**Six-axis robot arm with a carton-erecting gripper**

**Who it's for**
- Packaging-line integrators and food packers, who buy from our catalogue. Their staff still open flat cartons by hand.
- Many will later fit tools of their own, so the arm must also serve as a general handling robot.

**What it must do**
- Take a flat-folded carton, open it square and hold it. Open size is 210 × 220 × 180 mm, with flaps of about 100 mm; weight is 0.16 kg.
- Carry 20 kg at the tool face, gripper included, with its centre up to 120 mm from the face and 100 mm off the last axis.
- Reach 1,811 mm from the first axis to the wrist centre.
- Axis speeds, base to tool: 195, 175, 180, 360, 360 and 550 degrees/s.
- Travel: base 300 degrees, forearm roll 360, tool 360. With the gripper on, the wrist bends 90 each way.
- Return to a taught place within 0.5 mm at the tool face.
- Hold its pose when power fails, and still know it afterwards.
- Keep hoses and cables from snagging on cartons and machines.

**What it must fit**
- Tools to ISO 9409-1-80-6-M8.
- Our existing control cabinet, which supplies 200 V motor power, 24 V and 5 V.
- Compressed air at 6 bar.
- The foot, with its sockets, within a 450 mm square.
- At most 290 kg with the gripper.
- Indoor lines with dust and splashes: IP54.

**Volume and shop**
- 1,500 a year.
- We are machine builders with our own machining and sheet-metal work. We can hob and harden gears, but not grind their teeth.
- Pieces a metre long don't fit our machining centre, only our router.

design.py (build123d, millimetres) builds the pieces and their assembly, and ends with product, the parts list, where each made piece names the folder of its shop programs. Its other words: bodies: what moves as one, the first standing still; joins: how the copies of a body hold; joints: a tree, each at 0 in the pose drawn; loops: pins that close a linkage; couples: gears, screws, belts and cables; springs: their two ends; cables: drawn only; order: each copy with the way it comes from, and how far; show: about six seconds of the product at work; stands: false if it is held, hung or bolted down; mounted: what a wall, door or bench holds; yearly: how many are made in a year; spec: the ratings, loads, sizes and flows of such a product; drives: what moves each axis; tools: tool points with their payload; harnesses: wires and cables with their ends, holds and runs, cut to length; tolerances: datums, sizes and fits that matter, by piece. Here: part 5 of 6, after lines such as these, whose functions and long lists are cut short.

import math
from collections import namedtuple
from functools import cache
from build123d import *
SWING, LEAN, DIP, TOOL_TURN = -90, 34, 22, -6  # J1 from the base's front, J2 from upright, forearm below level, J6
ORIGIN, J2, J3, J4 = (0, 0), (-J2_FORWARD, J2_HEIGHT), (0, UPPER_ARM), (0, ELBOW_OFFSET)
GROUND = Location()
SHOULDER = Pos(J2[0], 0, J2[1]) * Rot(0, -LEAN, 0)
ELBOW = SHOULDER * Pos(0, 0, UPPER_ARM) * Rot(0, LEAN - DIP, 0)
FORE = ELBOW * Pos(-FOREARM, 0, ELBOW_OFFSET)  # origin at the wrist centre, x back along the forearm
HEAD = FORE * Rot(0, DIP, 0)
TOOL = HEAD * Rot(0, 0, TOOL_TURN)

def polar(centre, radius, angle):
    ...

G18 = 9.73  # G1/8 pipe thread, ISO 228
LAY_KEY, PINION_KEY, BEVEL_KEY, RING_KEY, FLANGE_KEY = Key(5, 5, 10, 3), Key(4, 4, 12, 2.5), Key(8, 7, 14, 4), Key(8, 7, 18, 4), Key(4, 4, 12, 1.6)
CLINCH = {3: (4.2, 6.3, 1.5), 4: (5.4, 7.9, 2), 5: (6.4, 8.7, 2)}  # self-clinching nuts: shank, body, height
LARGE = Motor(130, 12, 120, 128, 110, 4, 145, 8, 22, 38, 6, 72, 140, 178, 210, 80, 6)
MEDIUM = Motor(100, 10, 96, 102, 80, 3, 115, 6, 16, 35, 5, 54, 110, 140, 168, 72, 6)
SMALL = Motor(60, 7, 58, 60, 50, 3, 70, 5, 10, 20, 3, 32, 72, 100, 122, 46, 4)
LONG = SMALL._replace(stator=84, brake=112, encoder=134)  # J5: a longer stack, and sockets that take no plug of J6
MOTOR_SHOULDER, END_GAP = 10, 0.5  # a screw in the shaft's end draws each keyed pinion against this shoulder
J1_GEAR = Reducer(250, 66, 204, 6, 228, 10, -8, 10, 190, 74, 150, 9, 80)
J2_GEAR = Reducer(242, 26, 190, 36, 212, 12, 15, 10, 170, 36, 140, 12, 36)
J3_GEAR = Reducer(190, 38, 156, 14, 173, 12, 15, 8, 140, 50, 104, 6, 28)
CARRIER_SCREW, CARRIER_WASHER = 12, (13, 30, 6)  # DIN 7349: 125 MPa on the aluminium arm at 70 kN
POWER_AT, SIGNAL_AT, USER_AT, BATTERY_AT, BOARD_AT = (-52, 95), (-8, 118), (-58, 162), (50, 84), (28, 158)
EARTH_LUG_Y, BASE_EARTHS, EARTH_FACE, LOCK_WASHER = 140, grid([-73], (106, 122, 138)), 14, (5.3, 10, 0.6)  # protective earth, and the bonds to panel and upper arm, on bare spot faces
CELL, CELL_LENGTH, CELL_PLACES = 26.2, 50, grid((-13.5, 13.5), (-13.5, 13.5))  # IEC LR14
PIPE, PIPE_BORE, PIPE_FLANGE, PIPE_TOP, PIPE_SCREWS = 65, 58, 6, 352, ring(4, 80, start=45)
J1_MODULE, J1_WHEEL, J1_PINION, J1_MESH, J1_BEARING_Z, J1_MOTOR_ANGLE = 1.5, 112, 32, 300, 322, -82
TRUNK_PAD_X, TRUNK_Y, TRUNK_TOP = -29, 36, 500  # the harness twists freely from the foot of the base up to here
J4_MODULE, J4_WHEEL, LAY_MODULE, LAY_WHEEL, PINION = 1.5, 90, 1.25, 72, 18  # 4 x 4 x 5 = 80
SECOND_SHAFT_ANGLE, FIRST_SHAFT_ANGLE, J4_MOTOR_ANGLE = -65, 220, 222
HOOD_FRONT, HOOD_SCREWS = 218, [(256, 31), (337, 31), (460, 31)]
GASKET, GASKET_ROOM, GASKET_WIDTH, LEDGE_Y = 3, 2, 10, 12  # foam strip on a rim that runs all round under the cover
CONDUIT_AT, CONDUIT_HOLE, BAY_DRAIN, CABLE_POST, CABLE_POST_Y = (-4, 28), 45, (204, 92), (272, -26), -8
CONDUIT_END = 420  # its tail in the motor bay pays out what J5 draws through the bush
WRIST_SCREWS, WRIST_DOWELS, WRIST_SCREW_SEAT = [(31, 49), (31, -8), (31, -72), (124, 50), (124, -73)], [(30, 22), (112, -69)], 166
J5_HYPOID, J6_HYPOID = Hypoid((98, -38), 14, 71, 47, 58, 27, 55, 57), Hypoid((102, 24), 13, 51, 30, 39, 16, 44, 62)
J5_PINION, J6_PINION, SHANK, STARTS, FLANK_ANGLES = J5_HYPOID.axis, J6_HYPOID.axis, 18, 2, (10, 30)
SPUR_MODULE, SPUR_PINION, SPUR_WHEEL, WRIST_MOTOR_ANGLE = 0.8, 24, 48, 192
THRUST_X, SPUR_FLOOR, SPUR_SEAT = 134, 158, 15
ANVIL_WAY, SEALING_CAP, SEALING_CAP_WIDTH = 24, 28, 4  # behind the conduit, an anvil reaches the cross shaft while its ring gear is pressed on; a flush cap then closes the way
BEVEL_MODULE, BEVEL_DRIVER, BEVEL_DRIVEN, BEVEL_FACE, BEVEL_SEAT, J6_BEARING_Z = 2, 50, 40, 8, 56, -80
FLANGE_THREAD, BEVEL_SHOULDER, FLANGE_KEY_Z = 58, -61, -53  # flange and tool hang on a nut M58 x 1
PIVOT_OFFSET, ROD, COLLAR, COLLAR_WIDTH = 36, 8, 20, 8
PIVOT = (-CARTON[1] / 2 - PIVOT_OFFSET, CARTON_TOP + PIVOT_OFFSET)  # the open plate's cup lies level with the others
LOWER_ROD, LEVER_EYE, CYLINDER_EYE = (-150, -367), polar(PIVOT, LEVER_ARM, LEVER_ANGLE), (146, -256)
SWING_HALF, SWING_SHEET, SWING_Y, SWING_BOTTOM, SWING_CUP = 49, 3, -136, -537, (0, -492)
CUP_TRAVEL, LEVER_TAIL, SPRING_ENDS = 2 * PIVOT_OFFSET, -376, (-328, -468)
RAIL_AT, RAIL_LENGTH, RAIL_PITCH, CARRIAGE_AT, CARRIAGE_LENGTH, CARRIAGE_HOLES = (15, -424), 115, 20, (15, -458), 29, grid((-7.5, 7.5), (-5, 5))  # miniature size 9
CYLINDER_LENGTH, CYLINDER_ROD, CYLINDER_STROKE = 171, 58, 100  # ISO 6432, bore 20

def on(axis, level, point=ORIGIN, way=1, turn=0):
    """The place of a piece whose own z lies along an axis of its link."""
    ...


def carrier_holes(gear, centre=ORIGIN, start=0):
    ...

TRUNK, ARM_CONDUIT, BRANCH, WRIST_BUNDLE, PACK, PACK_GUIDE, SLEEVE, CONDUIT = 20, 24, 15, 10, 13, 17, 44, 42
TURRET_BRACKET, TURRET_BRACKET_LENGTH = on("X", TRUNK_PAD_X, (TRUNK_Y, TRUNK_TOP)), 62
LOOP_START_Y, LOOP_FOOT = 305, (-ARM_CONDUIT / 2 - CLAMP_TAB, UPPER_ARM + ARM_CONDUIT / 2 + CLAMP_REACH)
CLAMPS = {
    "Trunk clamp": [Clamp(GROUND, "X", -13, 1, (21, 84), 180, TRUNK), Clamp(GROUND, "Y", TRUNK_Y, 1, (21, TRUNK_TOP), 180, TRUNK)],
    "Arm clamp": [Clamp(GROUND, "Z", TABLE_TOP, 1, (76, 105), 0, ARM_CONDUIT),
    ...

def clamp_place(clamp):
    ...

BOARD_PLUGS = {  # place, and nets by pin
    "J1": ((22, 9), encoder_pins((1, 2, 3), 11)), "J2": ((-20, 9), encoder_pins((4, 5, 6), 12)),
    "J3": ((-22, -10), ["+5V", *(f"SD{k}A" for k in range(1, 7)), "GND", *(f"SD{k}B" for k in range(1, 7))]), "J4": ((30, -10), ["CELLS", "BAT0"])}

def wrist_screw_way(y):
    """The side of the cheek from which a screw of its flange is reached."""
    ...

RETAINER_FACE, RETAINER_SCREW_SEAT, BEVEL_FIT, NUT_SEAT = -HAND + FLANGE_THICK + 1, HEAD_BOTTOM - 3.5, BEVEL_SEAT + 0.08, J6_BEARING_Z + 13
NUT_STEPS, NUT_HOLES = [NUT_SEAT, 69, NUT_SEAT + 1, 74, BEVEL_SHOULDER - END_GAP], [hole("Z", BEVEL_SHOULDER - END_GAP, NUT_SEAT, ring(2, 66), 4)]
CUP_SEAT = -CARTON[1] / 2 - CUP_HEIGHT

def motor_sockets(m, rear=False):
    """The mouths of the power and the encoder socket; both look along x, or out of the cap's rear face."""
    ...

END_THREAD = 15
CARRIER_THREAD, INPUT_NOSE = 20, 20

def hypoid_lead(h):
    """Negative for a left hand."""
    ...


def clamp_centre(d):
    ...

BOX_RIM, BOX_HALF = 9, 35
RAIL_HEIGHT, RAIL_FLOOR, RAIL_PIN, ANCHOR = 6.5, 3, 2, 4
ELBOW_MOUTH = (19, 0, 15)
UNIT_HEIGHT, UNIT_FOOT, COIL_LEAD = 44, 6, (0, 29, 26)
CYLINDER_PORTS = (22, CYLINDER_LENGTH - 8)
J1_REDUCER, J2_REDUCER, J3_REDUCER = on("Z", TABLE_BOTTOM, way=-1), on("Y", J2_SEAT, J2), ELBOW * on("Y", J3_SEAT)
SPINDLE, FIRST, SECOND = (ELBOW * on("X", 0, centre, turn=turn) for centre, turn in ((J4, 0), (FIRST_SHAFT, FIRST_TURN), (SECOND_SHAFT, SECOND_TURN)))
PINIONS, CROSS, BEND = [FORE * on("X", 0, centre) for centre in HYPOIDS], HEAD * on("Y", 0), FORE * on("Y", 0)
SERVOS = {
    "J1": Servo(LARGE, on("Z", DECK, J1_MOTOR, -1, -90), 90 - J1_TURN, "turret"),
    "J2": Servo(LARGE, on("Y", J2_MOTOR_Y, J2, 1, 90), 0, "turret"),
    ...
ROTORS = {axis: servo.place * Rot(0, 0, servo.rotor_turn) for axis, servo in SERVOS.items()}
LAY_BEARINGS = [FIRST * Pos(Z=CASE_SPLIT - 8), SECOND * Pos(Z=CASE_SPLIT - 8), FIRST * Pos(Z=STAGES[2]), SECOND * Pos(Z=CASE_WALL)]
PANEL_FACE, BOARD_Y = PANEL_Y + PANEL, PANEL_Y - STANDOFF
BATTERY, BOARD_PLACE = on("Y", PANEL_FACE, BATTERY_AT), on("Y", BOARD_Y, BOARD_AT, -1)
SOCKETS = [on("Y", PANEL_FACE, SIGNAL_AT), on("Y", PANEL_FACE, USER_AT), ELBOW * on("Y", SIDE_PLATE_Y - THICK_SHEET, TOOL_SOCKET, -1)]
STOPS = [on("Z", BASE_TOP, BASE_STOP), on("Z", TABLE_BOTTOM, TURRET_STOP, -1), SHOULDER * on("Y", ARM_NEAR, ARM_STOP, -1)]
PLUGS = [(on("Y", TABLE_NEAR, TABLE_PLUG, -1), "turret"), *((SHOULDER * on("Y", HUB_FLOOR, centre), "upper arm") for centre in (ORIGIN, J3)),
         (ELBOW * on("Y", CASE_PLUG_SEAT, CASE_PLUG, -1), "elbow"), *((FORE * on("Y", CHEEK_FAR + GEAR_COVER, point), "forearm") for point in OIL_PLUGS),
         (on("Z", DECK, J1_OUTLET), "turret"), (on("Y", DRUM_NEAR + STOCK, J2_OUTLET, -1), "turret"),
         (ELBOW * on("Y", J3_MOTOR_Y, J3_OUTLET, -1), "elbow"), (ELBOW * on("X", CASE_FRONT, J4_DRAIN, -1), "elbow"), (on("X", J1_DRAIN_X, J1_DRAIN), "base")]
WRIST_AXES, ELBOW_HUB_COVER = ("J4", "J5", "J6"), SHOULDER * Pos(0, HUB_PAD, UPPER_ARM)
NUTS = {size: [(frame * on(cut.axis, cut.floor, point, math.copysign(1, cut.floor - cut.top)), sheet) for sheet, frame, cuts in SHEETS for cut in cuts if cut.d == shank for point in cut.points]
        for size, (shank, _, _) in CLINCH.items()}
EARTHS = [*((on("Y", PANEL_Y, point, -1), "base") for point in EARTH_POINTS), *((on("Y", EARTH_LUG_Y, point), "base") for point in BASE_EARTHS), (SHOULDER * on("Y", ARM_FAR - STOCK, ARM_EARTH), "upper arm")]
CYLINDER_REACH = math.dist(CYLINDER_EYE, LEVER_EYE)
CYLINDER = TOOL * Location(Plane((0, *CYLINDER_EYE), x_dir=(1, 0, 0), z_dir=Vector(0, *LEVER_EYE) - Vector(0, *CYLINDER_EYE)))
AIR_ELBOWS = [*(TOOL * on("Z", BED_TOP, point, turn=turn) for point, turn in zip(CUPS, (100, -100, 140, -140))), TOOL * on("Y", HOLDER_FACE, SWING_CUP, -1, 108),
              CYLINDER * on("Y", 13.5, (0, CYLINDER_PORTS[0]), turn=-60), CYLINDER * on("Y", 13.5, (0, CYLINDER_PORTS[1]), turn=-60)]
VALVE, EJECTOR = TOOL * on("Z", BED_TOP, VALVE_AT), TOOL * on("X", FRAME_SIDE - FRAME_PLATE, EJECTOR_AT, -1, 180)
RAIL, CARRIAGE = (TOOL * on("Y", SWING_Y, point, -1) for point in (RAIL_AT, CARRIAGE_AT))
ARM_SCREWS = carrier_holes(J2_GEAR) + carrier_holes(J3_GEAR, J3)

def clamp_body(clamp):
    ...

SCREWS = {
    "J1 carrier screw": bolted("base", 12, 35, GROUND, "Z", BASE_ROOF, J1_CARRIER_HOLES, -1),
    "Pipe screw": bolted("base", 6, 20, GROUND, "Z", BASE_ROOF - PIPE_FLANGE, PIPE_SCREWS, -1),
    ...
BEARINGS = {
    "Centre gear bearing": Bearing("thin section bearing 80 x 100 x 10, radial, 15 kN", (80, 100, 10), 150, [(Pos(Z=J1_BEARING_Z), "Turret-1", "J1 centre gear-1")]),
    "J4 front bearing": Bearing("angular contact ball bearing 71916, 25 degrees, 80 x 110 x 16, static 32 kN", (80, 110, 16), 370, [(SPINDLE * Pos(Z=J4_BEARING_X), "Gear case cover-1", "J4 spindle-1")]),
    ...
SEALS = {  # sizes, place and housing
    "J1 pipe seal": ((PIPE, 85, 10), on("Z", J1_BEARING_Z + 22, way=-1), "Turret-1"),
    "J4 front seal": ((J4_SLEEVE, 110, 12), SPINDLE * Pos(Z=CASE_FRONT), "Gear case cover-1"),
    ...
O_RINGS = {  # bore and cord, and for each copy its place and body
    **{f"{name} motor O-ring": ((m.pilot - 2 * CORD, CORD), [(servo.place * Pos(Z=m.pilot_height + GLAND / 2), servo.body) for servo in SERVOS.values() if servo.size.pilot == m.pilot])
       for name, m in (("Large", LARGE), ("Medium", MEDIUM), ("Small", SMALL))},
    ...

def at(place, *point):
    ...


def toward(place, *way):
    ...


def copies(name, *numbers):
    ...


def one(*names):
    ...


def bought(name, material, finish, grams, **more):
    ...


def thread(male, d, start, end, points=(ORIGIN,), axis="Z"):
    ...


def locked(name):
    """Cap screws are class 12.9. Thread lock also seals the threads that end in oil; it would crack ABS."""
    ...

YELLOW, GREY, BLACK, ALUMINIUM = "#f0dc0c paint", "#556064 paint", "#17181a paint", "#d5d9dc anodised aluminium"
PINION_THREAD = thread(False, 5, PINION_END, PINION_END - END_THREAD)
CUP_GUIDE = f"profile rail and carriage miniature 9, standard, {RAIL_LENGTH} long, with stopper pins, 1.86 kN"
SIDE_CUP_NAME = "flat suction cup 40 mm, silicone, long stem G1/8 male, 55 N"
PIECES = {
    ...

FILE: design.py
    "J2 buffer": bought("stop buffer 50 x 26, coated steel sleeve", "steel", "#2c2e30 paint", 300),
    "Lifting eye": bought("eye bolt DIN 580 M10", "steel", "zinc steel", 110, threads=thread(True, 10, 0, -17)),
    "Lubricant plug": bought("screw plug DIN 908 G1/8, with captive seal", "steel", "zinc steel", 7, threads=thread(True, G18, 0, -8)),
    "Grommet": bought(f"split grommet {WRIST_BUNDLE} x 26 x 2", "rubber", "black rubber", 4),
    "Hose grommet": bought(f"grommet {PACK_GUIDE} x 50 x 2", "rubber", "black rubber", 12),
    "Hose bush": bought(f"split flanged cable bush {PACK} x 50 x 12", "rubber", "black rubber", 26),
    "Pipe bush": bought("flanged grommet for a 58 mm tube", "rubber", "black rubber", 6),
    "Conduit cuff": bought("two-hole flange fitting for 42 mm conduit, spigot 50", "aluminium", "aluminium", 32),
    "Sealing cap": bought(f"sealing cap VK {SEALING_CAP} x {SEALING_CAP_WIDTH}, nbr on a steel insert", "rubber NBR", "black rubber", 4),
    "Conduit bush": bought("wiper grommet 41 x 45 x 10", "rubber NBR", "black rubber", 6),
    "Forearm gasket": bought(f"self-adhesive closed-cell foam strip {GASKET_WIDTH} x {GASKET}, CR, cut and joined", "foam", "black rubber", 6),
    "Breather drain": bought("breather drain G1/8, sintered, IP66", "brass", "nickel", 6, threads=thread(True, G18, 0, -5)),
    "Earth lock washer": bought("serrated lock washer DIN 6798 A 5.3", "spring steel", "zinc steel", 0.3),
    "Layshaft wave washer": bought("wave spring washer 21 x 27.5 x 0.3, free height 3, 45 N at 1.5", "spring steel", "blackened steel", 0.6, flexible=True),
    "Last pinion wave washer": bought("wave spring washer 26.5 x 31.5 x 0.4, free height 3, 45 N at 1.5", "spring steel", "blackened steel", 0.7, flexible=True),
    "Thrust bearing shim": bought("shim ring 33 x 40 x 0.5, from a set in steps of 0.02", "steel", "steel", 1.5),
    "J5 inner shim": bought("shim ring 70 x 78 x 0.5, from a set in steps of 0.02", "steel", "steel", 3.6),
    "J5 outer shim": bought("shim ring 92 x 100 x 0.5, from a set in steps of 0.02", "steel", "steel", 4.6),
    "Case dowel": {"bought": "ISO2338 6x16"}, "Wrist dowel": {"bought": "ISO2338 6x28"}, "Flange dowel": {"bought": "ISO2338 8x16"}, "Cylinder pin": {"bought": "ISO2338 8x32"},
    **{f"M{size} clinch nut": {"bought": f"CLINCH M{size}"} for size in CLINCH},
    **{name: {"bought": "ORING {:g}x{:g}".format(*sizes), "material": "rubber NBR"} for name, (sizes, _) in O_RINGS.items()},
    "Case diamond pin": bought("diamond locating pin 6, shank 10, head 6, hardened", "steel", "ground steel", 3),
    "Wrist diamond pin": bought("diamond locating pin 6, shank 8, head 20, hardened", "steel", "ground steel", 4),
    "Spindle dowel": bought("diamond locating pin 6, shank 9, head 7, hardened", "steel", "ground steel", 3),
    "Ring gear dowel": bought("diamond locating pin 5, shank 7, head 5, hardened", "steel", "ground steel", 2),
    **{name: bought("parallel key DIN 6885 A {} x {} x {}".format(*key), "steel", "steel", grams) for name, key, grams in (
        ("Shaft key", LAY_KEY, 2), ("Pinion key", PINION_KEY, 2), ("Flange key", FLANGE_KEY, 2), ("Bevel key", BEVEL_KEY, 5), ("Ring gear key", RING_KEY, 7))},
    "Pinion washer": bought("shaft end washer 6.4 x 28 x 3, hardened", "steel", "blackened steel", 14),
    "Spur gear washer": bought("shaft end washer 5.3 x 18 x 3, hardened", "steel", "blackened steel", 5),
    "Motor washer": bought("shaft end washer 4.3 x 12 x 2, hardened", "steel", "blackened steel", 1.5),
    "Preload shim": bought("shim ring 80 x 90 x 0.5", "steel", "steel", 5),
    "Backlash shim": bought("shim ring 25 x 35 x 0.5, steel, DIN 988", "steel", "steel", 2),
    "Bearing spacer": bought("ground spacer sleeve 25 x 30 x 8", "steel", "steel", 13),  # chosen at assembly to preload the two taper roller bearings
    "End washer": bought("shaft end washer 8.4 x 34 x 4, hardened", "steel", "blackened steel", 27),
    "Needle bearing": bought("drawn cup needle bearing HK1816, 18 x 24 x 16", "bearing steel", "steel", 18),
    "J5 ring gear": bought("hypoid reducer set 35.5:1, lapped", "steel", "steel", 425), "J5 hypoid pinion": bought("hypoid reducer set 35.5:1, lapped", "steel", "steel", 250, threads=PINION_THREAD),
    "J6 ring gear": bought("hypoid reducer set 25.5:1, lapped", "steel", "steel", 305), "J6 hypoid pinion": bought("hypoid reducer set 25.5:1, lapped", "steel", "steel", 255, threads=PINION_THREAD),
    "Bevel driver": bought("ground bevel gear, module 2, 50 teeth", "steel", "steel", 415),
    "Bevel gear": bought("ground bevel gear, module 2, 40 teeth", "steel", "steel", 215),
    "Hinge bush": bought("wrapped bush 8 x 10 x 12, PTFE-lined", "bronze", "bronze", 2),
    "Cup rail": bought(CUP_GUIDE, "steel", "ground steel", 42), "Cup carriage": bought(CUP_GUIDE, "steel", "ground steel", 16, threads=thread(False, 3, SWING_Y - CUP_SEAT, SWING_Y - CUP_SEAT - 3, CARRIAGE_HOLES)),
    "Cup spring": bought("extension spring 0.6 x 7, free length 58, 0.057 N/mm", "stainless steel", "stainless steel", 3.5),
    "Spring anchor": bought("shoulder screw 4 x 6, M3, with locking patch", "steel", "zinc steel", 2, threads=thread(True, 3, 0, -6)),
    "Rod collar": bought("set collar 8 x 20 x 8, tapped M4", "steel", "blackened steel", 16, threads=thread(False, 4, COLLAR / 2, ROD / 2, [(0, COLLAR_WIDTH / 2)], "X")),
    "Arm cap": bought("push-in hole plug 36", "LDPE", "black plastic", 3, flexible=True),
    "Thread cap": bought("push-in hole plug 16", "LDPE", "black plastic", 1, flexible=True),
    "Cup fitting": bought("bellows suction cup 40 mm, 1.5 folds, silicone, G1/8 male, 42 N", "brass", "nickel", 12.3, threads=thread(True, G18, 0, 7.5)),
    "Suction cup": bought("bellows suction cup 40 mm, 1.5 folds, silicone, G1/8 male, 42 N", "silicone rubber", "#b9b4a4 plastic", 6.6, flexible=True),
    "Side cup fitting": bought(SIDE_CUP_NAME, "brass", "nickel", 26, threads=thread(True, G18, 0, 7.5)),
    "Side suction cup": bought(SIDE_CUP_NAME, "silicone rubber", "#b9b4a4 plastic", 5, flexible=True),
    "Air elbow": bought("push-in swivel elbow G1/8 for 6 mm tube", "PBT", "white plastic", 10, threads=thread(True, G18, 0, -5)),
    "Cylinder barrel": bought("round air cylinder 20 x 100 with rod eye, 188 N at 6 bar", "aluminium", "aluminium", 190, threads=thread(False, G18, 13.5, 7.5, [(0, z) for z in CYLINDER_PORTS], "Y")),
    "Cylinder rod": bought("round air cylinder 20 x 100 with rod eye, 188 N at 6 bar", "stainless steel", "chrome", 130),
    "Valve": bought("5/2 solenoid valve 24 V 1 W, push-in ports, throttled exhausts", "aluminium", "#d9dcd8 paint", 120),
    # The plate's cup has a circuit of its own, so that a leak there doesn't drop the carton
    "Ejector": bought("twin vacuum ejector with two valves 24 V 1 W and vacuum switch, four outlets and one", "aluminium", "#d9dcd8 paint", 130),
    "Carton": bought("folding carton 220 x 180 x 210", "card", "#c9a474 paint", 160, prop=True),
}
PIECES["Tool flange"]["threads"] = thread(True, FLANGE_THREAD, BEVEL_SHOULDER, NUT_SEAT + END_GAP)
PIECES["Flange nut"]["threads"] = thread(False, FLANGE_THREAD, NUT_STEPS[-1], NUT_SEAT)
J1_RATIO, J2_RATIO, J3_RATIO = 36.75, 141, 126
for axis, gear, name, grams in (("J1", J1_GEAR, f"hollow cycloidal reducer {J1_RATIO}:1, 980 N m, with main bearings for 2450 N m and seal", (9000, 10500, 2900)),
                                ("J2", J2_GEAR, f"cycloidal reducer {J2_RATIO}:1, 1225 N m, with main bearings for 3430 N m and seal", (5600, 11500, 280)),
                                ("J3", J3_GEAR, f"cycloidal reducer {J3_RATIO}:1, 412 N m, with main bearings for 1660 N m and seal", (3300, 6000, 140))):
    PIECES[f"{axis} reducer case"] = bought(name, "steel", "#0e0f12 paint", grams[0])
    PIECES[f"{axis} reducer carrier"] = bought(name, "steel", "blackened steel", grams[1], threads=thread(False, CARRIER_SCREW, gear.face, gear.face - CARRIER_THREAD, carrier_holes(gear)))
    PIECES["J1 centre gear" if gear is J1_GEAR else f"{axis} input gear"] = bought(name, "steel", "steel", grams[2])
    PIECES[f"{axis} O-ring"] = bought(f"O-ring {gear.spigot - 3} x 2, NBR", "rubber NBR", "black rubber", 2)
MOTOR_PARTS = {"stator": BLACK, "rotor": "steel", "brake": BLACK, "encoder": "#c8281e plastic"}
# Motors: rated power, standstill torque, top speed
MOTORS = {LARGE: ("AC servo motor 200 V 2700 W, 9 N m, 4200 rpm, with 24 V brake 12 N m and absolute encoder", (6600, 2600, 1600, 300)),
          MEDIUM: ("AC servo motor 200 V 1300 W, 4 N m, 4200 rpm, with 24 V brake 5 N m and absolute encoder", (3100, 1100, 800, 200)),
          LONG: ("AC servo motor 200 V 500 W, 1.6 N m, 6000 rpm, with 24 V brake 1.6 N m and absolute encoder", (1050, 330, 330, 90)),
          SMALL: ("AC servo motor 200 V 400 W, 1.3 N m, 6000 rpm, with 24 V brake 1.3 N m and absolute encoder", (900, 280, 330, 70))}
for axis, servo in SERVOS.items():
    for (part, finish), grams in zip(MOTOR_PARTS.items(), MOTORS[servo.size][1]):
        PIECES[f"{axis} {part}"] = bought(MOTORS[servo.size][0] + ", rear sockets" * servo.rear, "PBT" if part == "encoder" else "steel", finish, grams)
    PIECES[f"{axis} rotor"]["threads"] = thread(False, servo.size.end, servo.size.shaft_length, servo.size.shaft_length - END_THREAD)
for name, bearing in BEARINGS.items():
    for part, share in (("outer ring", 0.65), ("inner ring", 0.35)):
        PIECES[f"{name} {part}"] = bought(bearing.bought, "bearing steel", "ground steel", round(bearing.grams * share))
for name, (sizes, _, _) in SEALS.items():
    PIECES[name] = bought("rotary shaft seal {} x {} x {}, type A, nbr".format(*sizes), "rubber NBR", "black rubber", round(sizes[2] * (sizes[1] ** 2 - sizes[0] ** 2) / 600))
for name, row in CLAMPS.items():
    PIECES[name] = bought(f"lined P-clip {row[0].d} x 15", "steel", "zinc steel", row[0].d)
for name, row in SCREWS.items():
    bright = row.standard == "ISO7380" or row.body == "flange" or name in ("Side plate screw", "Head blanking screw", "Cuff screw", "Earth screw")
    PIECES[locked(name)] = {"bought": f"{row.standard} M{row.size}x{row.length}", "finish": "zinc steel" if bright else "blackened steel"}

WASHERS = copies("Carrier washer", *range(1, len(ARM_SCREWS) + 1))
BODIES = {
    "base": [*one("Base", "Connector panel", "Junction board", "Base bracket", "Cable pipe", "Power socket", "Battery box", "Battery lid", "Stop pin", "Stop sleeve", "J1 reducer carrier"),
             *copies("Round socket", 1, 2), *copies("Pipe bush", 1, 2), *copies("Cell", 1, 2, 3, 4), *copies("Standoff", 1, 2, 3, 4), *copies("Base cap", 1, 2, 3, 4)],
    "turret": [*one("Turret", "Turret cover", "Turret bracket", "Cover tab", "Pipe cap", "Lifting eye", "J1 reducer case", "J1 O-ring", "J2 reducer case", "J2 O-ring"), "Stop pin-2"],
    "upper arm": [*one("Upper arm", "Shoulder hub cover", "Elbow hub cover", "Loop bracket", "J2 buffer", "J2 reducer carrier", "J3 reducer carrier", "Thread cap"), "Stop pin-3", "Stop sleeve-2", *copies("Arm cap", 1, 2, 3), *copies("Tooling cap", 1, 2, 3), *WASHERS],
    "elbow": [*one("Elbow housing", "Gear case cover", "J3 reducer case", "J3 O-ring", "Elbow cover", "Side plate", "Cable tray", "Side post", "Socket plate", "Socket cap", "Rear plate", "Entry plate", "Grommet", "Hose grommet"),
              "Round socket-3", *one("Case dowel", "Case diamond pin", "Layshaft wave washer", "Last pinion wave washer"), *copies("Side plate washer", 1, 2)],
    "forearm": [*one("Forearm", "J4 spindle", "Forearm cover", "Motor plate", "Wrist cheek", "Wrist gear cover", "Bearing keeper", "J5 retainer", "Wrist dowel", "Wrist diamond pin"), *copies("Needle bearing", 1, 2),
                *one("Seal sleeve", "Preload shim", "Spindle circlip", "Spindle dowel", "Forearm gasket", "Conduit bush", "Breather drain", "J5 outer shim"), *copies("Thrust bearing shim", 1, 2)],
    "wrist head": one("Wrist head", "J5 hub", "J5 ring gear", "Ring gear shim", "Ring gear dowel", "J6 retainer", "Conduit cuff", "J5 inner shim", "Sealing cap"),
    "flange": [*one("Tool flange", "Bevel gear", "Flange nut", "Flange key", "Flange dowel", "Top plate", "Hose bush", "Cup plate", "Cylinder bracket", "Cylinder pin", "Valve", "Ejector", "Carton"),
               *(copy for name in ("Frame side", "Carton guide", "Hinge block", "Hinge bush") for copy in copies(name, 1, 2)),
               *(copy for name in ("Cup fitting", "Suction cup", "Air elbow") for copy in copies(name, 1, 2, 3, 4))],
    "swing plate": [*one("Swing plate", "Swing lever", "Cup rail", "Spring anchor", "Cup spring"), *copies("Swing rod", 1, 2), *copies("Rod collar", 1, 2, 3, 4), "Cylinder pin-2"],
    "cup slide": [*one("Cup holder", "Cup carriage"), "Spring anchor-2", "Side cup fitting-1", "Side suction cup-1", "Air elbow-5"],
    "cylinder": ["Cylinder barrel-1", "Air elbow-6", "Air elbow-7"],
    "piston": ["Cylinder rod-1"],
    "J1 centre gear": ["J1 centre gear-1"],
    "J1 rotor": one("J1 rotor", "J1 pinion", "Pinion washer"),
    "J2 rotor": one("J2 rotor", "J2 input gear"),
    "J3 rotor": one("J3 rotor", "J3 input gear"),
    "J4 second shaft": ["Second layshaft-1", "Layshaft gear-2", "Shaft key-2"],
    "J4 first shaft": one("First layshaft", "Layshaft gear", "Shaft key"),
    "J4 rotor": one("J4 rotor", "Motor pinion", "Motor washer"),
    "J5 pinion": one("J5 hypoid pinion", "Wrist spur gear", "Pinion key", "Spur gear washer"),
    "J5 rotor": ["J5 rotor-1", "Wrist motor pinion-1", "Motor washer-2"],
    "J6 cross shaft": [*one("Cross shaft", "Bevel driver", "J6 ring gear", "End washer", "Bearing spacer"), *copies("Bevel key", 1, 2), *copies("Ring gear key", 1, 2), *copies("Backlash shim", 1, 2)],
    "J6 pinion": ["J6 hypoid pinion-1", "Wrist spur gear-2", "Pinion key-2", "Spur gear washer-2"],
    "J6 rotor": ["J6 rotor-1", "Wrist motor pinion-2", "Motor washer-3"],
}
BODY_OF = {copy: body for body, members in BODIES.items() for copy in members}
# Dowels, bushes and lip seals are sold oversize, and drawn at the size of their bore
JOINS = [[a, b, "press"] for a, b in (
    ("Layshaft gear-1", "First layshaft-1"), ("Layshaft gear-2", "Second layshaft-1"), ("Bevel driver-1", "Cross shaft-1"),
    ("Bevel gear-1", "Tool flange-1"), ("Flange dowel-1", "Tool flange-1"), ("Socket cap-1", "Round socket-3"), ("Hose bush-1", "Top plate-1"), ("Pipe cap-1", "Turret-1"),
    ("J6 ring gear-1", "Cross shaft-1"), ("Ring gear dowel-1", "J5 hub-1"), ("Seal sleeve-1", "J4 spindle-1"), ("Spindle dowel-1", "J4 spindle-1"), ("Sealing cap-1", "Wrist head-1"),
    ("Stop pin-1", "Base-1"), ("Stop pin-2", "Turret-1"), ("Stop pin-3", "Upper arm-1"), ("Stop sleeve-1", "Stop pin-1"), ("Stop sleeve-2", "Stop pin-3"),
    ("Case dowel-1", "Elbow housing-1"), ("Case diamond pin-1", "Elbow housing-1"), ("Wrist dowel-1", "Wrist cheek-1"), ("Wrist diamond pin-1", "Wrist cheek-1"),
    *(pair for k in (1, 2) for pair in ((f"Needle bearing-{k}", "Wrist cheek-1"), (f"Hinge bush-{k}", f"Hinge block-{k}"), (f"Pipe bush-{k}", "Cable pipe-1"))))]
JOINS += [[cap, "Upper arm-1", "press"] for cap in (*copies("Arm cap", 1, 2, 3), *copies("Tooling cap", 1, 2, 3), "Thread cap-1")]
JOINS += [[cap, "Base-1", "press"] for cap in copies("Base cap", 1, 2, 3, 4)]
JOINS.append(["Forearm gasket-1", "Forearm-1", "glue"])
for size, fitted in NUTS.items():
    for k, (_, sheet) in enumerate(fitted, 1):
        BODIES[BODY_OF[sheet]].append(f"M{size} clinch nut-{k}")
        JOINS.append([f"M{size} clinch nut-{k}", sheet, "press"])
for name, (_, fitted) in O_RINGS.items():
    for k, (_, body) in enumerate(fitted, 1):
        BODIES[body].append(f"{name}-{k}")
for axis, servo in SERVOS.items():
    BODIES[servo.body] += one(f"{axis} stator", f"{axis} brake", f"{axis} encoder")
# Inner rings are pressed on (k5), by a sleeve on that ring alone; outer rings are a push fit (H7), held against a shoulder by a retainer or by the opposite bearing
for name, bearing in BEARINGS.items():
    for k, (_, housing, shaft) in enumerate(bearing.fitted, 1):
        for copy, mate in ((f"{name} outer ring-{k}", housing), (f"{name} inner ring-{k}", shaft)):
            BODIES[BODY_OF[mate]].append(copy)
        JOINS.append([f"{name} inner ring-{k}", shaft, "press"])
for name, (_, _, housing) in SEALS.items():
    BODIES[BODY_OF[housing]].append(f"{name}-1")
    JOINS.append([f"{name}-1", housing, "press"])
for name, row in CLAMPS.items():
    for k, clamp in enumerate(row, 1):
        BODIES[clamp_body(clamp)].append(f"{name}-{k}")
for name, row in SCREWS.items():
    for k, body in enumerate([row.body] * len(row.places) if isinstance(row.body, str) else row.body, 1):
        BODIES[body].append(f"{locked(name)}-{k}")
for k, (_, body) in enumerate(PLUGS, 1):
    BODIES[body].append(f"Lubricant plug-{k}")
for k, (_, body) in enumerate(EARTHS, 1):
    BODIES[body].append(f"Earth lock washer-{k}")


def hinge(name, fixed, moves, place, span=None):
    return {"name": name, "type": "hinge", "on": fixed, "moves": moves, "at": at(place), "axis": toward(place), **({"range": span} if span else {})}


JOINTS = [
    hinge("J1", "base", "turret", GROUND, [-170 - SWING, 170 - SWING]),
    hinge("J2", "turret", "upper arm", J2_REDUCER, [LEAN - 160, LEAN + 100]),
    hinge("J3", "upper arm", "elbow", J3_REDUCER, [DIP - LEAN - 73, DIP - LEAN + 187]),
    hinge("J4", "elbow", "forearm", SPINDLE, [-200, 200]),
    hinge("J5", "forearm", "wrist head", BEND, [90 - DIP - 140, 90 - DIP + 140]),  # the arm's range with its conduit; this gripper allows 100 each way
    hinge("J6", "wrist head", "flange", TOOL, [-270 - TOOL_TURN, 270 - TOOL_TURN]),
    hinge("swing", "flange", "swing plate", TOOL * on("X", 0, PIVOT, -1), [0, 90]),
    {"name": "cup slide", "type": "slide", "on": "swing plate", "moves": "cup slide", "at": at(CARRIAGE, 0, 0, RAIL_FLOOR), "axis": toward(TOOL), "holds_by": "load",
     "range": [RAIL_AT[1] - CARRIAGE_AT[1] - (RAIL_LENGTH - CARRIAGE_LENGTH) / 2 + 2 * RAIL_PIN, CUP_TRAVEL]},
    hinge("cylinder eye", "flange", "cylinder", TOOL * on("X", 0, CYLINDER_EYE)),
    {"name": "stroke", "type": "slide", "on": "cylinder", "moves": "piston", "at": at(CYLINDER, 0, 0, CYLINDER_LENGTH), "axis": toward(CYLINDER),
     "range": [round(CYLINDER_LENGTH + CYLINDER_ROD + out - CYLINDER_REACH, 2) for out in (0, CYLINDER_STROKE)]},
    hinge("J1 centre gear", "turret", "J1 centre gear", Pos(Z=J1_BEARING_Z)),
    hinge("J4 second shaft", "elbow", "J4 second shaft", LAY_BEARINGS[1]),
    hinge("J4 first shaft", "elbow", "J4 first shaft", LAY_BEARINGS[0]),
    hinge("J5 pinion", "forearm", "J5 pinion", PINIONS[0] * Pos(Z=THRUST_X)),
    hinge("J6 pinion", "forearm", "J6 pinion", PINIONS[1] * Pos(Z=THRUST_X)),
    hinge("J6 cross shaft", "wrist head", "J6 cross shaft", CROSS),
    *(hinge(f"{axis} rotor", servo.body, f"{axis} rotor", servo.place) for axis, servo in SERVOS.items()),
]


def couple(follows, drive, ratio, follower, driver, **more):
    return {"follows": follows, "drive": drive, "ratio": ratio, "between": [follower, driver], **more}


COUPLES = [
    couple("J1 centre gear", "J1", -J1_RATIO, "J1 centre gear-1", "J1 reducer carrier-1", unit=True),
    couple("J1 rotor", "J1 centre gear", J1_WHEEL / J1_PINION, "J1 pinion-1", "J1 centre gear-1"),
    couple("J2 rotor", "J2", J2_RATIO, "J2 input gear-1", "J2 reducer carrier-1", unit=True),
    couple("J3 rotor", "J3", -J3_RATIO, "J3 input gear-1", "J3 reducer carrier-1", unit=True),
    couple("J4 second shaft", "J4", -J4_WHEEL / PINION, "Second layshaft-1", "J4 spindle-1"),
    couple("J4 first shaft", "J4 second shaft", -LAY_WHEEL / PINION, "First layshaft-1", "Layshaft gear-2"),
    couple("J4 rotor", "J4 first shaft", LAY_WHEEL / PINION, "Motor pinion-1", "Layshaft gear-1"),
    couple("J5 pinion", "J5", J5_HYPOID.teeth / STARTS, "J5 hypoid pinion-1", "J5 ring gear-1"),
    couple("J5 rotor", "J5 pinion", SPUR_WHEEL / SPUR_PINION, "Wrist motor pinion-1", "Wrist spur gear-1"),
    couple("J6 cross shaft", "J6", BEVEL_DRIVEN / BEVEL_DRIVER, "Bevel driver-1", "Bevel gear-1"),
    couple("J6 pinion", "J6 cross shaft", J6_HYPOID.teeth / STARTS, "J6 hypoid pinion-1", "J6 ring gear-1"),
    couple("J6 rotor", "J6 pinion", SPUR_WHEEL / SPUR_PINION, "Wrist motor pinion-2", "Wrist spur gear-2"),
]


def put(names, place=None, way=(0, 0, 1), travel=60):
    names = [name if name[0] == "@" or name.rpartition("-")[2].isdigit() else f"{name}-1" for name in ([names] if isinstance(names, str) else names)]
    return {"put": names, "from": toward(place, *way), "travel": travel} if place else {"put": names}


def tighten(*names):
    """One step for the screws of each set that look the same way."""
    steps = {}
    for name in names:
        for k, place in enumerate(SCREWS[name].places, 1):
            steps.setdefault((name, *(round(v, 3) + 0 for v in toward(place))), put([], place, travel=SCREWS[name].length + 4))["put"].append(f"{locked(name)}-{k}")
    return list(steps.values())


def tighten_one(name, k):
    return put(f"{locked(name)}-{k}", SCREWS[name].places[k - 1], travel=SCREWS[name].length + 30)


def clinch(sheet):
    """A sheet, and the nuts that are pressed into it."""
    return [put(sheet), *(put(f"M{size} clinch nut-{k}", place, travel=6) for size, fitted in NUTS.items() for k, (place, host) in enumerate(fitted, 1) if host == f"{sheet}-1")]

def fit_clamps(body):  # they are closed round the harness as it is laid, but stand with their links in the order
    return [*(put(f"{name}-{k}", clamp_place(c), travel=12) for name, row in CLAMPS.items() for k, c in enumerate(row, 1) if clamp_body(c) == body)]


def bearing(name, k=1):
    return [f"{name} outer ring-{k}", f"{name} inner ring-{k}"]


def motor(axis):
    return [f"{axis} {part}" for part in MOTOR_PARTS]


def group(name, *steps):
    return {"group": name, "steps": list(steps)}


def wrist_motor(k):
    axis = WRIST_AXES[k - 1]
    return group(f"{axis} motor", put(motor(axis)), put("Motor pinion" if axis == "J4" else f"Wrist motor pinion-{k - 1}", ROTORS[axis]), put(f"Motor washer-{k}", ROTORS[axis]), tighten_one("Motor pinion screw", k))


def earth_screws(*numbers):
    return [step for k in numbers for step in (put(f"Earth lock washer-{k}", EARTHS[k - 1][0]), tighten_one("Earth screw", k))]


def wind_in(k, axis, h):
    """A hypoid pinion takes its bearings on the bench, and is then wound into mesh."""
    bearings = (put(bearing("Pinion bearing", n), FORE, BACK) for n in (2 * k - 1, 2 * k))
    return [group(f"{axis} pinion", put(f"{axis} hypoid pinion"), *bearings, put(f"Pinion key-{k}", FORE, FAR, 20)),
            {"put": [f"@{axis} pinion"], "path": [toward(FORE, h.end - h.start, 0, 0), toward(FORE, 160, 0, 0)], "lead": hypoid_lead(h), "at": at(PINIONS[k - 1])}]


UP, DOWN, BACK, FRONT, FAR, NEAR = (0, 0, 1), (0, 0, -1), (1, 0, 0), (-1, 0, 0), (0, 1, 0), (0, -1, 0)
ORDER = [
    group("swivel",
          put("Turret"), put("J1 pipe seal", GROUND, DOWN, 80),
          group("J1 reducer", put(["J1 reducer case", "J1 reducer carrier", "J1 centre gear"]), put(bearing("Centre gear bearing"), GROUND), put("J1 O-ring", GROUND)),
          put("@J1 reducer", GROUND, DOWN), *tighten("J1 case screw"), put("Stop pin-2", STOPS[1]),
          group("foot", put("Base"), put(["Stop pin", *copies("Base cap", 1, 2, 3, 4)], GROUND), put("Stop sleeve", GROUND), put("Lubricant plug-11", GROUND, BACK),
                put("Carrier O-ring", GROUND), put("Pipe O-ring", GROUND, DOWN, 210)),
          put("@foot", GROUND, DOWN), *tighten("J1 carrier screw"),
          group("pipe", put("Cable pipe"), put("Pipe bush-1", GROUND, DOWN), put("Pipe bush-2", GROUND)), put("@pipe", GROUND, DOWN, 360), *tighten("Pipe screw")),
    put("@swivel"),
    group("base clamp", *clinch("Base bracket"), fit_clamps("base")[0], tighten("Base clamp screw")[0]), put("@base clamp", GROUND, FAR, 200), *tighten("Base bracket screw"),
    group("panel",
          *clinch("Connector panel"), put(["Power socket", "Round socket-1", "Round socket-2", "Battery box"], GROUND, FAR), *tighten("Power socket screw", "Panel socket screw", "Battery box screw"), *earth_screws(1, 2),
          put(copies("Standoff", 1, 2, 3, 4), GROUND, NEAR), *tighten("Standoff screw"), put("Junction board", GROUND, NEAR), *tighten("Board screw")),
    *earth_screws(3, 4, 5), fit_clamps("base")[1], tighten("Base clamp screw")[1],
    put("Pipe cap", GROUND, UP, 20), group("turret bracket", *clinch("Turret bracket")), put("@turret bracket", TURRET_BRACKET, travel=20), *tighten("Turret bracket screw"), *fit_clamps("turret"), *tighten("Turret clamp screw"),
    group("J1 motor", put(motor("J1")), put("J1 pinion", ROTORS["J1"]), put("Pinion washer", ROTORS["J1"]), *tighten("J1 pinion screw")),
    put("Large motor O-ring-1", GROUND), put("@J1 motor", GROUND, UP, 350), *tighten("J1 motor screw"),
    group("J2 reducer", put(["J2 reducer case", "J2 reducer carrier", "J2 input gear"]), put("J2 O-ring", GROUND, NEAR)),
    put("@J2 reducer", GROUND, FAR, 90), *tighten("J2 case screw"), put("Large motor O-ring-2", GROUND, NEAR, 90),
    put(motor("J2"), GROUND, NEAR, 130), *tighten("J2 motor screw"), tighten_one("Input gear screw", 1),
    put("Lifting eye", GROUND), put(copies("Lubricant plug", 1, 8), GROUND, NEAR), put("Lubricant plug-7", GROUND, UP, 20),
    group("arm", put("Upper arm"), put(["J2 buffer", "Stop pin-3", "Thread cap", *copies("Arm cap", 1, 2, 3), *copies("Hub O-ring", 1, 2)], GROUND, NEAR), put("Stop sleeve-2", GROUND, NEAR),
          put(copies("Tooling cap", 1, 2, 3), GROUND, FAR), *tighten("J2 buffer screw")),
    put("@arm", GROUND, FAR), put(WASHERS[:J2_GEAR.out_count], GROUND, FAR, 80), *tighten("J2 carrier screw"),
    group("elbow unit",
          put("Elbow housing"), put(["Case dowel", "Case diamond pin"], ELBOW, FRONT), put(["Layshaft wave washer", "Last pinion wave washer"], ELBOW, FRONT, 90),
          group("gear train",
                put("Second layshaft"), put("Shaft key-2", SECOND, BACK), put("Layshaft gear-2", ELBOW, FRONT),
                put(bearing("Layshaft bearing", 2), ELBOW, FRONT), put(bearing("Last pinion bearing"), ELBOW, BACK),
                group("first shaft", put("First layshaft"), put("Shaft key-1", FIRST, BACK), put("Layshaft gear-1", ELBOW, FRONT),
                      put(bearing("Layshaft bearing", 1), ELBOW, FRONT), put(bearing("Layshaft bearing", 3), ELBOW, BACK)),
                put("@first shaft", ELBOW, (0, *polar(ORIGIN, 1, FIRST_SHAFT_ANGLE))),
                group("spindle", put("J4 spindle"), put("Spindle dowel", ELBOW, FRONT)), put("@spindle", ELBOW, (0, *polar(ORIGIN, -1, SECOND_SHAFT_ANGLE)))),
          put("@gear train", ELBOW, FRONT, 110), put("Gear case cover", ELBOW, FRONT), *tighten("Gear case screw"),
          put(bearing("J4 rear bearing"), ELBOW, BACK, 80), put("Spindle circlip", ELBOW, BACK), put(bearing("J4 front bearing"), ELBOW, FRONT), put("Seal sleeve", ELBOW, FRONT),
          put("J4 front seal", ELBOW, FRONT), put("J4 rear seal", ELBOW, BACK),
          wrist_motor(1), put("Small motor O-ring-1", ELBOW, BACK), put("@J4 motor", ELBOW, BACK, 140), *tighten("J4 motor screw"),
          group("J3 reducer", put(["J3 reducer case", "J3 reducer carrier", "J3 input gear"]), put("J3 O-ring", GROUND, NEAR)),
          put("@J3 reducer", GROUND, FAR, 80), *tighten("J3 case screw"), put("Medium motor O-ring", GROUND, NEAR), put(copies("Lubricant plug", 4, 9), GROUND, NEAR), put("Lubricant plug-10", ELBOW, FRONT),
          put(motor("J3"), GROUND, NEAR, 180), *tighten("J3 motor screw"), tighten_one("Input gear screw", 2)),
    put("@elbow unit", GROUND, NEAR), put(WASHERS[J2_GEAR.out_count:], GROUND, FAR, 80), *tighten("J3 carrier screw"), put(copies("Lubricant plug", 2, 3), GROUND, FAR, 90),
    put("Shoulder hub cover", GROUND, FAR), group("hub cover", *clinch("Elbow hub cover")), put("@hub cover", GROUND, FAR), *tighten("Hub cover screw"),
    group("loop bracket", *clinch("Loop bracket")), put("@loop bracket", GROUND, FAR), *tighten("Loop bracket screw"), *fit_clamps("upper arm"), *tighten("Arm clamp screw"), *earth_screws(6),
    put("Preload shim", FORE, FRONT), put("Forearm", FORE, FRONT), *tighten("Spindle screw"), put("Conduit bush", FORE, FRONT), put("Breather drain", FORE, DOWN), put("Forearm gasket", FORE, NEAR, 90),
    group("wrist",
          put("Wrist cheek"), put(["Wrist dowel", "Wrist diamond pin"], FORE, BACK), put(copies("Needle bearing", 1, 2), FORE, BACK, 140), put(copies("Thrust bearing shim", 1, 2), FORE, BACK),
          put("J5 outer shim", BEND), put(bearing("J5 bearing"), BEND), put("J5 retainer", BEND), *tighten("J5 retainer screw"), put("J5 seal", BEND, DOWN),
          group("hub", put("J5 hub"), put("Ring gear dowel", CROSS),
                group("cross shaft", put("Cross shaft"), put("Bevel key-1", CROSS, BACK), put("Bevel key-2", CROSS, FRONT), put("Bevel driver", CROSS, UP, 80), put("Backlash shim-1", CROSS),
                      put(bearing("Cross shaft bearing", 1), CROSS), put("Bearing spacer", CROSS)),
                put("@cross shaft", CROSS, DOWN, 80), put(bearing("Cross shaft bearing", 2), CROSS), put("Backlash shim-2", CROSS),
                put("Ring gear key-1", CROSS, BACK), put("Ring gear key-2", CROSS, FRONT),
                group("head",
                      put("Wrist head"), *tighten("Head blanking screw"), put("Conduit cuff", HEAD), *tighten("Cuff screw"), put("J6 inner seal", HEAD, DOWN),
                      group("flange unit", put("Tool flange"), put("Flange dowel", TOOL, DOWN), group("retainer", put("J6 retainer"), put("J6 outer seal", HEAD, DOWN), put("Retainer O-ring", HEAD)), put("@retainer", HEAD),
                            put(bearing("J6 bearing"), HEAD), put("Flange nut", HEAD), put("Flange key", TOOL, BACK), put("Bevel gear", HEAD)),
                      put("@flange unit", HEAD, DOWN), *tighten("J6 retainer screw")),
                put("@head", HEAD, NEAR), *tighten("Head screw", "Hub screw"), put("J5 inner shim", CROSS)),
          put("@hub", CROSS, DOWN, 80), put("Ring gear shim", CROSS), put("J5 ring gear", CROSS), *tighten("Ring gear screw"),
          put("J6 ring gear", CROSS), put("End washer", CROSS), *tighten("Cross shaft screw"), put("Sealing cap", CROSS, DOWN), *wind_in(1, "J5", J5_HYPOID), *wind_in(2, "J6", J6_HYPOID),
          put("Bearing keeper", FORE, BACK), *tighten("Keeper screw"), put(copies("Wrist spur gear", 1, 2), FORE, BACK),
          put(copies("Spur gear washer", 1, 2), FORE, BACK), *tighten("Spur gear screw"), put("Motor plate", FORE, BACK), *tighten("Motor plate screw"),
          put(copies("Small motor O-ring", 2, 3), FORE, BACK), wrist_motor(2), put("@J5 motor", FORE, BACK),
          wrist_motor(3), put("@J6 motor", FORE, BACK, 160), *tighten("Wrist motor screw"),
          put("Wrist gear cover", BEND), *tighten("Gear cover screw"), put(copies("Lubricant plug", 5, 6), BEND)),
    put("@wrist", FORE, FRONT, 140),
    *({"put": copies(locked("Wrist screw"), k), "path": [toward(FORE, -44, 0, 0), toward(FORE, 0, 40 * wrist_screw_way(y), 0)]} for k, (y, _) in enumerate(WRIST_SCREWS, 1)),
    *fit_clamps("forearm"), *tighten("Forearm clamp screw"), fit_clamps("elbow")[0], tighten("Elbow clamp screw")[0],
    group("entry", put("Entry plate"), put("Grommet", GROUND, NEAR)), put("@entry", GROUND, NEAR), *tighten("Entry plate screw", "Case blanking screw"),
    put("@panel", GROUND, FAR, 80), *tighten("Panel screw"),
    put("Side post", GROUND, NEAR), put("Elbow cover", GROUND, NEAR, 180), *tighten("Elbow cover screw"),
    group("side", *clinch("Side plate"), put("Cable tray", ELBOW, FRONT), *tighten("Tray screw"), put("Socket plate", GROUND, NEAR), *tighten("Socket plate screw"),
          put("Round socket-3", GROUND, NEAR), *tighten("Tool socket screw"), put("Socket cap", GROUND, NEAR), fit_clamps("elbow")[1], tighten("Elbow clamp screw")[1]),
    put("@side", GROUND, NEAR, 110), put(copies("Side plate washer", 1, 2), GROUND, NEAR), *tighten("Side plate screw"),
    group("rear", put("Rear plate"), put("Hose grommet", ELBOW, BACK)), put("@rear", ELBOW, BACK), *tighten("Rear plate screw"),
    group("tab", *clinch("Cover tab")), put("@tab", GROUND, NEAR), *tighten("Cover tab screw"), put("Turret cover", GROUND, NEAR, 200), *tighten("Turret cover screw"),
    group("frame", put("Frame side-2"), put("Ejector", EJECTOR), tighten("Valve screw")[1], put("Top plate", TOOL), put("Hose bush", TOOL), put("Frame side-1", TOOL, DOWN), *tighten("Frame screw")),
    put("@frame", TOOL, DOWN), *tighten("Flange screw"),
    group("hand",
          put("Cup plate"), put([*copies("Hinge block", 1, 2), "Cylinder bracket", "Valve"], TOOL), *tighten("Block screw"), tighten("Valve screw")[0],
          put("Hinge bush-1", TOOL, FRONT), put("Hinge bush-2", TOOL, BACK), put(copies("Air elbow", 1, 2, 3, 4), TOOL),
          *(put([f"Cup fitting-{k}", f"Suction cup-{k}"], TOOL, DOWN) for k in (1, 2, 3, 4)),
          put("Swing lever", TOOL, NEAR), put(copies("Swing rod", 1, 2), TOOL, BACK, 110), put(copies("Rod collar", 1, 3), TOOL, FRONT), put(copies("Rod collar", 2, 4), TOOL, BACK),
          group("flap", *clinch("Swing plate"), put(["Cup rail", "Cup carriage"], RAIL), {**tighten("Rail screw")[0], "aside": {"Cup carriage-1": toward(TOOL, 0, 0, 24)}},
                put("Cup holder", RAIL), *tighten("Holder screw"), put(["Side cup fitting", "Side suction cup"], TOOL, FAR), put("Air elbow-5", RAIL)),
          {"put": ["@flap"], "path": [toward(TOOL, 0, 0, -130)]}, *tighten("Rod screw", "Collar screw"),
          group("spring", put("Cup spring"), put(copies("Spring anchor", 1, 2), RAIL)), {"put": ["@spring"], "path": [toward(RAIL, 0, 0, 40)]},
          group("air cylinder", put(["Cylinder barrel", "Cylinder rod"]), put(copies("Air elbow", 6, 7), CYLINDER, FAR)), put("@air cylinder", TOOL), put(copies("Cylinder pin", 1, 2), TOOL, BACK),
          *tighten("Pin screw")),
    put("@hand", TOOL, DOWN, 80), put("Carton guide-1", TOOL, FRONT), put("Carton guide-2", TOOL, BACK), *tighten("Guide screw"),
    put("Forearm cover", FORE, NEAR, 110), *tighten("Forearm cover screw"),
    put(copies("Cell", 1, 2, 3, 4), BATTERY), put("Battery lid", BATTERY), *tighten("Battery lid screw"), put("Carton", TOOL, (0, 1, -1)),
]


# ---------------------------------------------------------------- wiring
# Supply rails; all but the battery come from the controller's cabinet, whose stop circuit cuts the drives and drops the brakes.
#   Motors: six 200 V amplifiers, 12 A (J1, J2), 5.3 A (J3), 3 A (J5) and 2.5 A (J4, J6) -> power socket -> four flex wires to each motor, in conduit wherever they run outside
#   Brakes: 24 V outputs, 0.9, 0.6 and 0.3 A -> power socket -> two flex wires to each motor's plug
#   Earth: the power socket's leading PE contact -> a screw of its own in the base; panel and upper arm are bonded to the base, and turret, elbow and wrist earthed by their motors
#   Encoders: 5 V, 0.15 A each, and a serial pair each -> signal socket -> junction board -> a screened cable to each encoder
#   Screens: a drain wire in each encoder cable -> junction board -> an earth screw of their own on the panel
#   Backup: four LR14 cells, 6 V, 0.6 mA -> fuse and diode on the junction board -> the same screened cables
#   Tool: 24 V, 1 A, and six signals -> user socket -> screened cable -> socket on the elbow
#   Gripper: air at 6 bar, three 24 V coils of 0.05 A and the vacuum switch -> dress pack, through the hollow wrist -> valve and ejector
def end(copy, by, place, point, out, **more):
    return {"on": copy, "by": by, "at": at(place, *point), "out": toward(place, *out), **more}


def held(name, k):
    clamp = CLAMPS[name][k - 1]
    return {"by": f"{name}-{k}", "at": at(clamp_place(clamp), *clamp_centre(clamp.d)), "along": toward(clamp_place(clamp), *FAR)}


def breakout(place, point, along, **more):
    return {"at": at(place, *point), "along": toward(place, *along), **more}


def led(place, *points):
    return [at(place, *point) for point in points]


def tied(*via):
    return {"via": list(via), "cover": "ties"}


def motor_ends(axis, leaves):
    """Sealed, angled plugs with screw rings; the small motors take the M-coded M12, for 630 V. J5 and J6 lie side by side, and no plug of one fits the other."""
    m, place, _, _, rear = SERVOS[axis]
    plugs = (("encoder", "M12 power 6"), ("encoder", "M8 8")) if m is SMALL else (("encoder" if m is LONG else "brake", "M17 6"), ("encoder", "M12 8"))
    return {f"{axis} {name}": end(f"{axis} {part}-1", plug, place, mouth, DOWN if rear else BACK, exit=leaves, **({"fitted_in_place": True} if m is LONG and name == "motor" else {}))  # J5's housing goes on behind the spindle
            for name, (part, plug), mouth in zip(("motor", "encoder"), plugs, motor_sockets(m, rear))}


def earth_end(k, frame, out):
    """A ring terminal between an earth screw and its lock washer."""
    place = EARTHS[k - 1][0]
    return {"on": f"Earth screw-{k}", "by": "ring M5", "at": at(place, 0, 0, LOCK_WASHER[2]), "out": toward(frame, *out), "row": toward(place)}


def motor_wires(k, axis):
    """Phases and earths on contacts 1 to 24, the two large motors on the 16 A module; brakes on 25 to 36. The motors' plugs have five contacts and a leading earth."""
    size, amps, thin, brake = {LARGE: ("AWG14", 12, "AWG24", 0.9), MEDIUM: ("AWG18", 5.3, "AWG24", 0.6), LONG: ("AWG22", 3, "AWG22", 0.3), SMALL: ("AWG22", 2.5, "AWG22", 0.3)}[SERVOS[axis].size]
    rows = [("U", size, "red", amps), ("V", size, "white", amps), ("W", size, "black", amps), ("PE", size, "green-yellow", 0), ("BK+", thin, "yellow", brake), ("BK-", thin, "blue", brake)]
    return [[f"{axis}_{net}", f"power.{4 * k + pin if pin < 5 else 20 + 2 * k + pin}", f"{axis} motor.{MOTOR_CONTACTS[net]}", f"{gauge} flex {colour}", load] for pin, (net, gauge, colour, load) in enumerate(rows, 1)]


def encoder_cable(k, axis):
    """Three pairs, and the screen's drain wire."""
    plug, slot = f"J{k // 3 + 1}", k % 3
    nets = BOARD_PLUGS[plug][1]
    pins = [3 * slot + column + row * len(nets) // 2 for column in range(3) for row in (0, 1)]
    drain = [pin for pin, net in enumerate(nets, 1) if net == "SCREEN"][slot]
    return {"kind": "7x0.08 screened twisted robot cable", "d": 3.8, "from": f"board {plug}", "to": f"{axis} encoder",
            "cores": [*([nets[pin], str(pin + 1), str(n + 1), CORE_COLOURS[n] + " 0.14 mm2" * (n < 2), 0.15 if n < 2 else 0.01] for n, pin in enumerate(pins)), ["SCREEN", str(drain), "8", "white", 0]]}


def hose(start, finish):
    return {"kind": "blue PU hose", "d": 6, "from": start, "to": finish}


def port(name, place, point):
    return end(f"{name}-1", "fitting", place, (*point, UNIT_HEIGHT), UP)


def air_line(name, source, k, length, *points):
    return {"name": name, "ends": {"port": source, "elbow": end(f"Air elbow-{k}", "fitting", AIR_ELBOWS[k - 1], ELBOW_MOUTH, BACK)},
            "runs": [["port", length, *led(TOOL, *points), "elbow"]], "cables": [hose("port", "elbow")]}


def panel_socket(k, plate="Connector panel-1"):
    return end(plate, "M23 17", SOCKETS[k - 1], (0, 0, -12), DOWN, drawn=f"Round socket-{k}", keyed="coded inserts", fitted_in_place=True)


def board_plug(reference):
    return {"board": "Junction board-1", "ref": reference}


SLEEVE_WAY = [(0, LOOP_START_Y + 14, 0), (-86, 372, -60), (-194, 294, -88), (-248, 178, -38), (-254, 6, 102)]
SLEEVE_LAY = [FAR, (-0.85, -0.1, -0.5), (-0.65, -0.75, 0.1), (-0.15, -0.8, 0.6), (0, -0.9, 0.45)]
CONDUIT_WAY = [*((x, *CONDUIT_AT) for x in (CONDUIT_END, 340, 262)), (HOOD_FRONT, *CONDUIT_AT), (160, -2, 40), (96, 0, 46), (44, 0, 34), (8, 0, 6)]
CORE_COLOURS = ["red", "black", "pink", "grey", "green", "yellow", "white", "brown"]
MOTOR_CONTACTS = {"U": "1", "V": "2", "W": "3", "PE": "PE", "BK+": "4", "BK-": "5"}  # 5 + PE: M17, and M12 M-coded to IEC 61076-2-111
VALVE_CONTACTS = {"SWING+": "4", "SWING-": "3"}  # a three-pole M8 has contacts 1, 3 and 4, IEC 61076-2-104
EJECTOR_CONTACTS = {"VAC24": "1", "VAC0": "3", "TOP_CUPS": "2", "SIDE_CUP": "5", "GRIPPED": "4"}  # supply on 1 and 3, the switch's output on 4, IEC 60947-5-2
HARNESSES = [
    {"name": "Arm", "after": "@entry",
     "ends": {"power": end("Connector panel-1", "heavy-duty 42", on("Y", PANEL_FACE, POWER_AT), (0, 0, -8), DOWN, drawn="Power socket-1", fitted_in_place=True, after="@panel"),
              **{name: {**plug, "after": "@panel"} for name, plug in (("board J1", board_plug("J1")), ("board J2", board_plug("J2")), ("user", panel_socket(2)))},
              "tool": {**panel_socket(3, "Socket plate-1"), "after": "@side"},
              "panel bond": {**earth_end(1, GROUND, FRONT), "after": "@panel"}, "screen earth": {**earth_end(2, GROUND, DOWN), "after": "@panel"},
              "earth": earth_end(3, GROUND, BACK), "bond to panel": earth_end(4, GROUND, BACK), "bond to arm": earth_end(5, GROUND, BACK), "arm bond": earth_end(6, SHOULDER, DOWN),
              **motor_ends("J1", list(BACK)), **motor_ends("J2", list(BACK)), **motor_ends("J3", toward(ELBOW, *FRONT)),
              **motor_ends("J4", toward(ELBOW, *FRONT)), **motor_ends("J5", toward(FORE, *BACK)), **motor_ends("J6", toward(FORE, *NEAR))},
     "holds": {"panel": breakout(GROUND, (4, 52, 32), FAR), "turret": breakout(GROUND, (1, TRUNK_Y + 12, TRUNK_TOP + 28), UP), "elbow": breakout(ELBOW, (-196, -66, 44), BACK), "wrist": breakout(FORE, (392, 16, -23), BACK),
               **{f"trunk {k}": held("Trunk clamp", k) for k in (1, 2)}, **{f"arm {k}": held("Arm clamp", k) for k in range(1, 6)}, "arm 6": held("Loop clamp", 1),
               "tray": breakout(ELBOW, (-247, -66, 60), (0.8, 0, -0.6), tie="Cable tray-1", after="@side"),
               "wrist 1": {**held("Wrist cable clamp", 1), "after": "@side"}, **{f"wrist {k}": held("Wrist cable clamp", k) for k in (2, 3)}},
     "runs": [tied("power", 165, *led(GROUND, (-52, 140, 84), (-30, 100, 42)), "panel"), ["panel bond", 155, *led(GROUND, (-40, 165, 56), (-20, 110, 36)), "panel"],
              *([name, length, *led(GROUND, (-36, 128, z - 8), (-18, 98, z - 58)), "panel"] for name, length, (_, z) in zip(("earth", "bond to panel", "bond to arm"), (155, 170, 185), BASE_EARTHS)),
              ["user", 230, *led(GROUND, (-58, 125, 150), (-40, 105, 80), (-15, 90, 40)), "panel"],
              tied("board J1", 210, *led(GROUND, (50, 118, 155), (24, 104, 80), (10, 88, 42)), "panel"), tied("board J2", 205, *led(GROUND, (8, 118, 155), (6, 108, 80), (4, 88, 42)), "panel"),
              ["screen earth", 215, *led(GROUND, (-27, 160, 146), (-18, 110, 100), (-4, 90, 42)), "panel"],
              # Trunk and wrist bundle are clamped untwisted at the zeros of J1 and J4, the middle of each range; their cables lie loose in the sleeve
              {"via": ["panel", 90, *led(GROUND, (1, 14, 46)), "trunk 1", 450, *led(GROUND, (10, 0, 160), (8, 0, 280), (0, 0, PIPE_TOP + 6), (0, 24, 430)), "trunk 2", 28, "turret"], "cover": "sleeve"},
              {"via": ["turret", 195, *led(GROUND, (30, 40, 574), (68, 16, 540)), "J1 motor"], "cover": "sleeve"}, ["turret", 200, *led(GROUND, (24, 32, 590), (58, -6, 574)), "J1 encoder"],
              {"via": ["turret", 385, *led(GROUND, (-6, 18, 572), (-14, -14, 530), (-20, -26, 470), (-42, -50, 438), (-68, -105, 426)), "J2 motor"], "cover": "sleeve"},
              ["turret", 425, *led(GROUND, (-2, 16, 582), (-6, -18, 530), (-14, -26, 480), (-42, -52, 456), (-68, -130, 450)), "J2 encoder"],
              {"via": ["turret", 500, *led(GROUND, (48, 54, 598), (94, 38, 540), (92, 24, 425), (97, 44, 358)), "arm 1", 575, *led(GROUND, (70, 190, 345), (-40, 235, 430), (-150, 230, 530)),
                       "arm 2", 191, "arm 3", 191, "arm 4", 297, *led(SHOULDER, (0, 219, 720)), "arm 5"], "cover": "grey conduit 18"},
              {"via": ["arm 5", 660, *led(ELBOW, *SLEEVE_WAY[1:-1]), "arm 6"], "cover": "grey sleeve"},  # the fabric jacket takes over where the conduit ends
              ["arm 3", 85, "arm bond"],
              {"via": ["arm 6", 125, *led(ELBOW, (-254, -42, 115), (-268, -64, 92)), "tray", 55, "elbow"], "cover": "sleeve"},
              ["elbow", 145, *led(ELBOW, (-130, -72, 38), (-104, -104, 38)), "tool"],
              {"via": ["elbow", 135, "J4 motor"], "cover": "sleeve"}, ["elbow", 125, "J4 encoder"],
              tied("elbow", 260, *led(ELBOW, (-150, -62, 14), (-120, -60, -38), (-88, -62, -50), (-60, -84, -80)), "J3 motor"),
              ["elbow", 260, *led(ELBOW, (-150, -72, 14), (-120, -74, -38), (-88, -80, -48), (-58, -110, -66)), "J3 encoder"],
              {"via": ["elbow", 145, *led(ELBOW, (-150, -92, 50), (-116, -96, 80)), "wrist 1", 650,
                       *led(ELBOW, (-112, -104, 168), (-112, -80, 194), (-110, -34, 206), (-120, -10, 234), (-160, -6, 240), (-250, -6, 240)), *led(FORE, (420, -18, -11)), "wrist 3",
                       385, *led(FORE, (240, -16, -34), (272, -20, -56), (380, -20, -56), (450, -20, -56), (480, -2, -40), (456, 15, -24)), "wrist 2"], "cover": "sleeve"},
              ["wrist 2", 26, "wrist"],
              *({"via": ["wrist", length, f"{axis} motor"], "cover": "sleeve"} for axis, length in (("J5", 70), ("J6", 90))), ["wrist", 80, "J5 encoder"], ["wrist", 110, "J6 encoder"]],
     "wires": [*(wire for k, axis in enumerate(SERVOS) for wire in motor_wires(k, axis)),
               *(["PE", *ends, "AWG14 flex green-yellow"] for ends in (("power.PE", "earth.1"), ("bond to panel.1", "panel bond.1"), ("bond to arm.1", "arm bond.1"))),
               ["SCREEN", "board J2.24", "screen earth.1", "AWG20 pink", 0]],
     "cables": [*(encoder_cable(k, axis) for k, axis in enumerate(SERVOS)),
                {"kind": "9x0.08 screened robot cable", "d": 4, "from": "user", "to": "tool",
                 "cores": [*([net, str(k + 1), str(k + 1), CORE_COLOURS[k] + " 0.14 mm2" * (k < 2), 1 if k < 2 else 0.1] for k, net in enumerate(("+24V", "0V", "RI1", "RI2", "RI3", "RO1", "RO2", "RO3"))),
                           ["TOOL_SCREEN", "17", "17", "violet", 0]]}]},
    {"name": "Signal", "after": "Junction board-1", "ends": {"socket": panel_socket(1), "board": board_plug("J3")}, "runs": [{"via": ["socket", 95, *led(GROUND, (-6, 136, 118), (4, 126, 138)), "board"], "cover": "twisted"}],
     "wires": [[net, f"socket.{k}", f"board.{k}", f"AWG24 {CORE_COLOURS[k % 8]}", 0.9 if net in ("+5V", "GND") else 0.01] for k, net in enumerate(BOARD_PLUGS["J3"][1], 1)]},
    {"name": "Battery", "after": "Junction board-1", "ends": {"box": end("Battery box-1", "lead", BATTERY, (8, -18, BOX_RIM - CELL_LENGTH - 3), DOWN), "board": board_plug("J4")},
     "runs": [["box", 75, *led(GROUND, (58, 122, 122), (57, 134, 144)), "board"]], "wires": [["CELLS", "box.1", "board.1", "AWG24 red", 0.01], ["BAT0", "box.2", "board.2", "AWG24 black", 0.01]]},
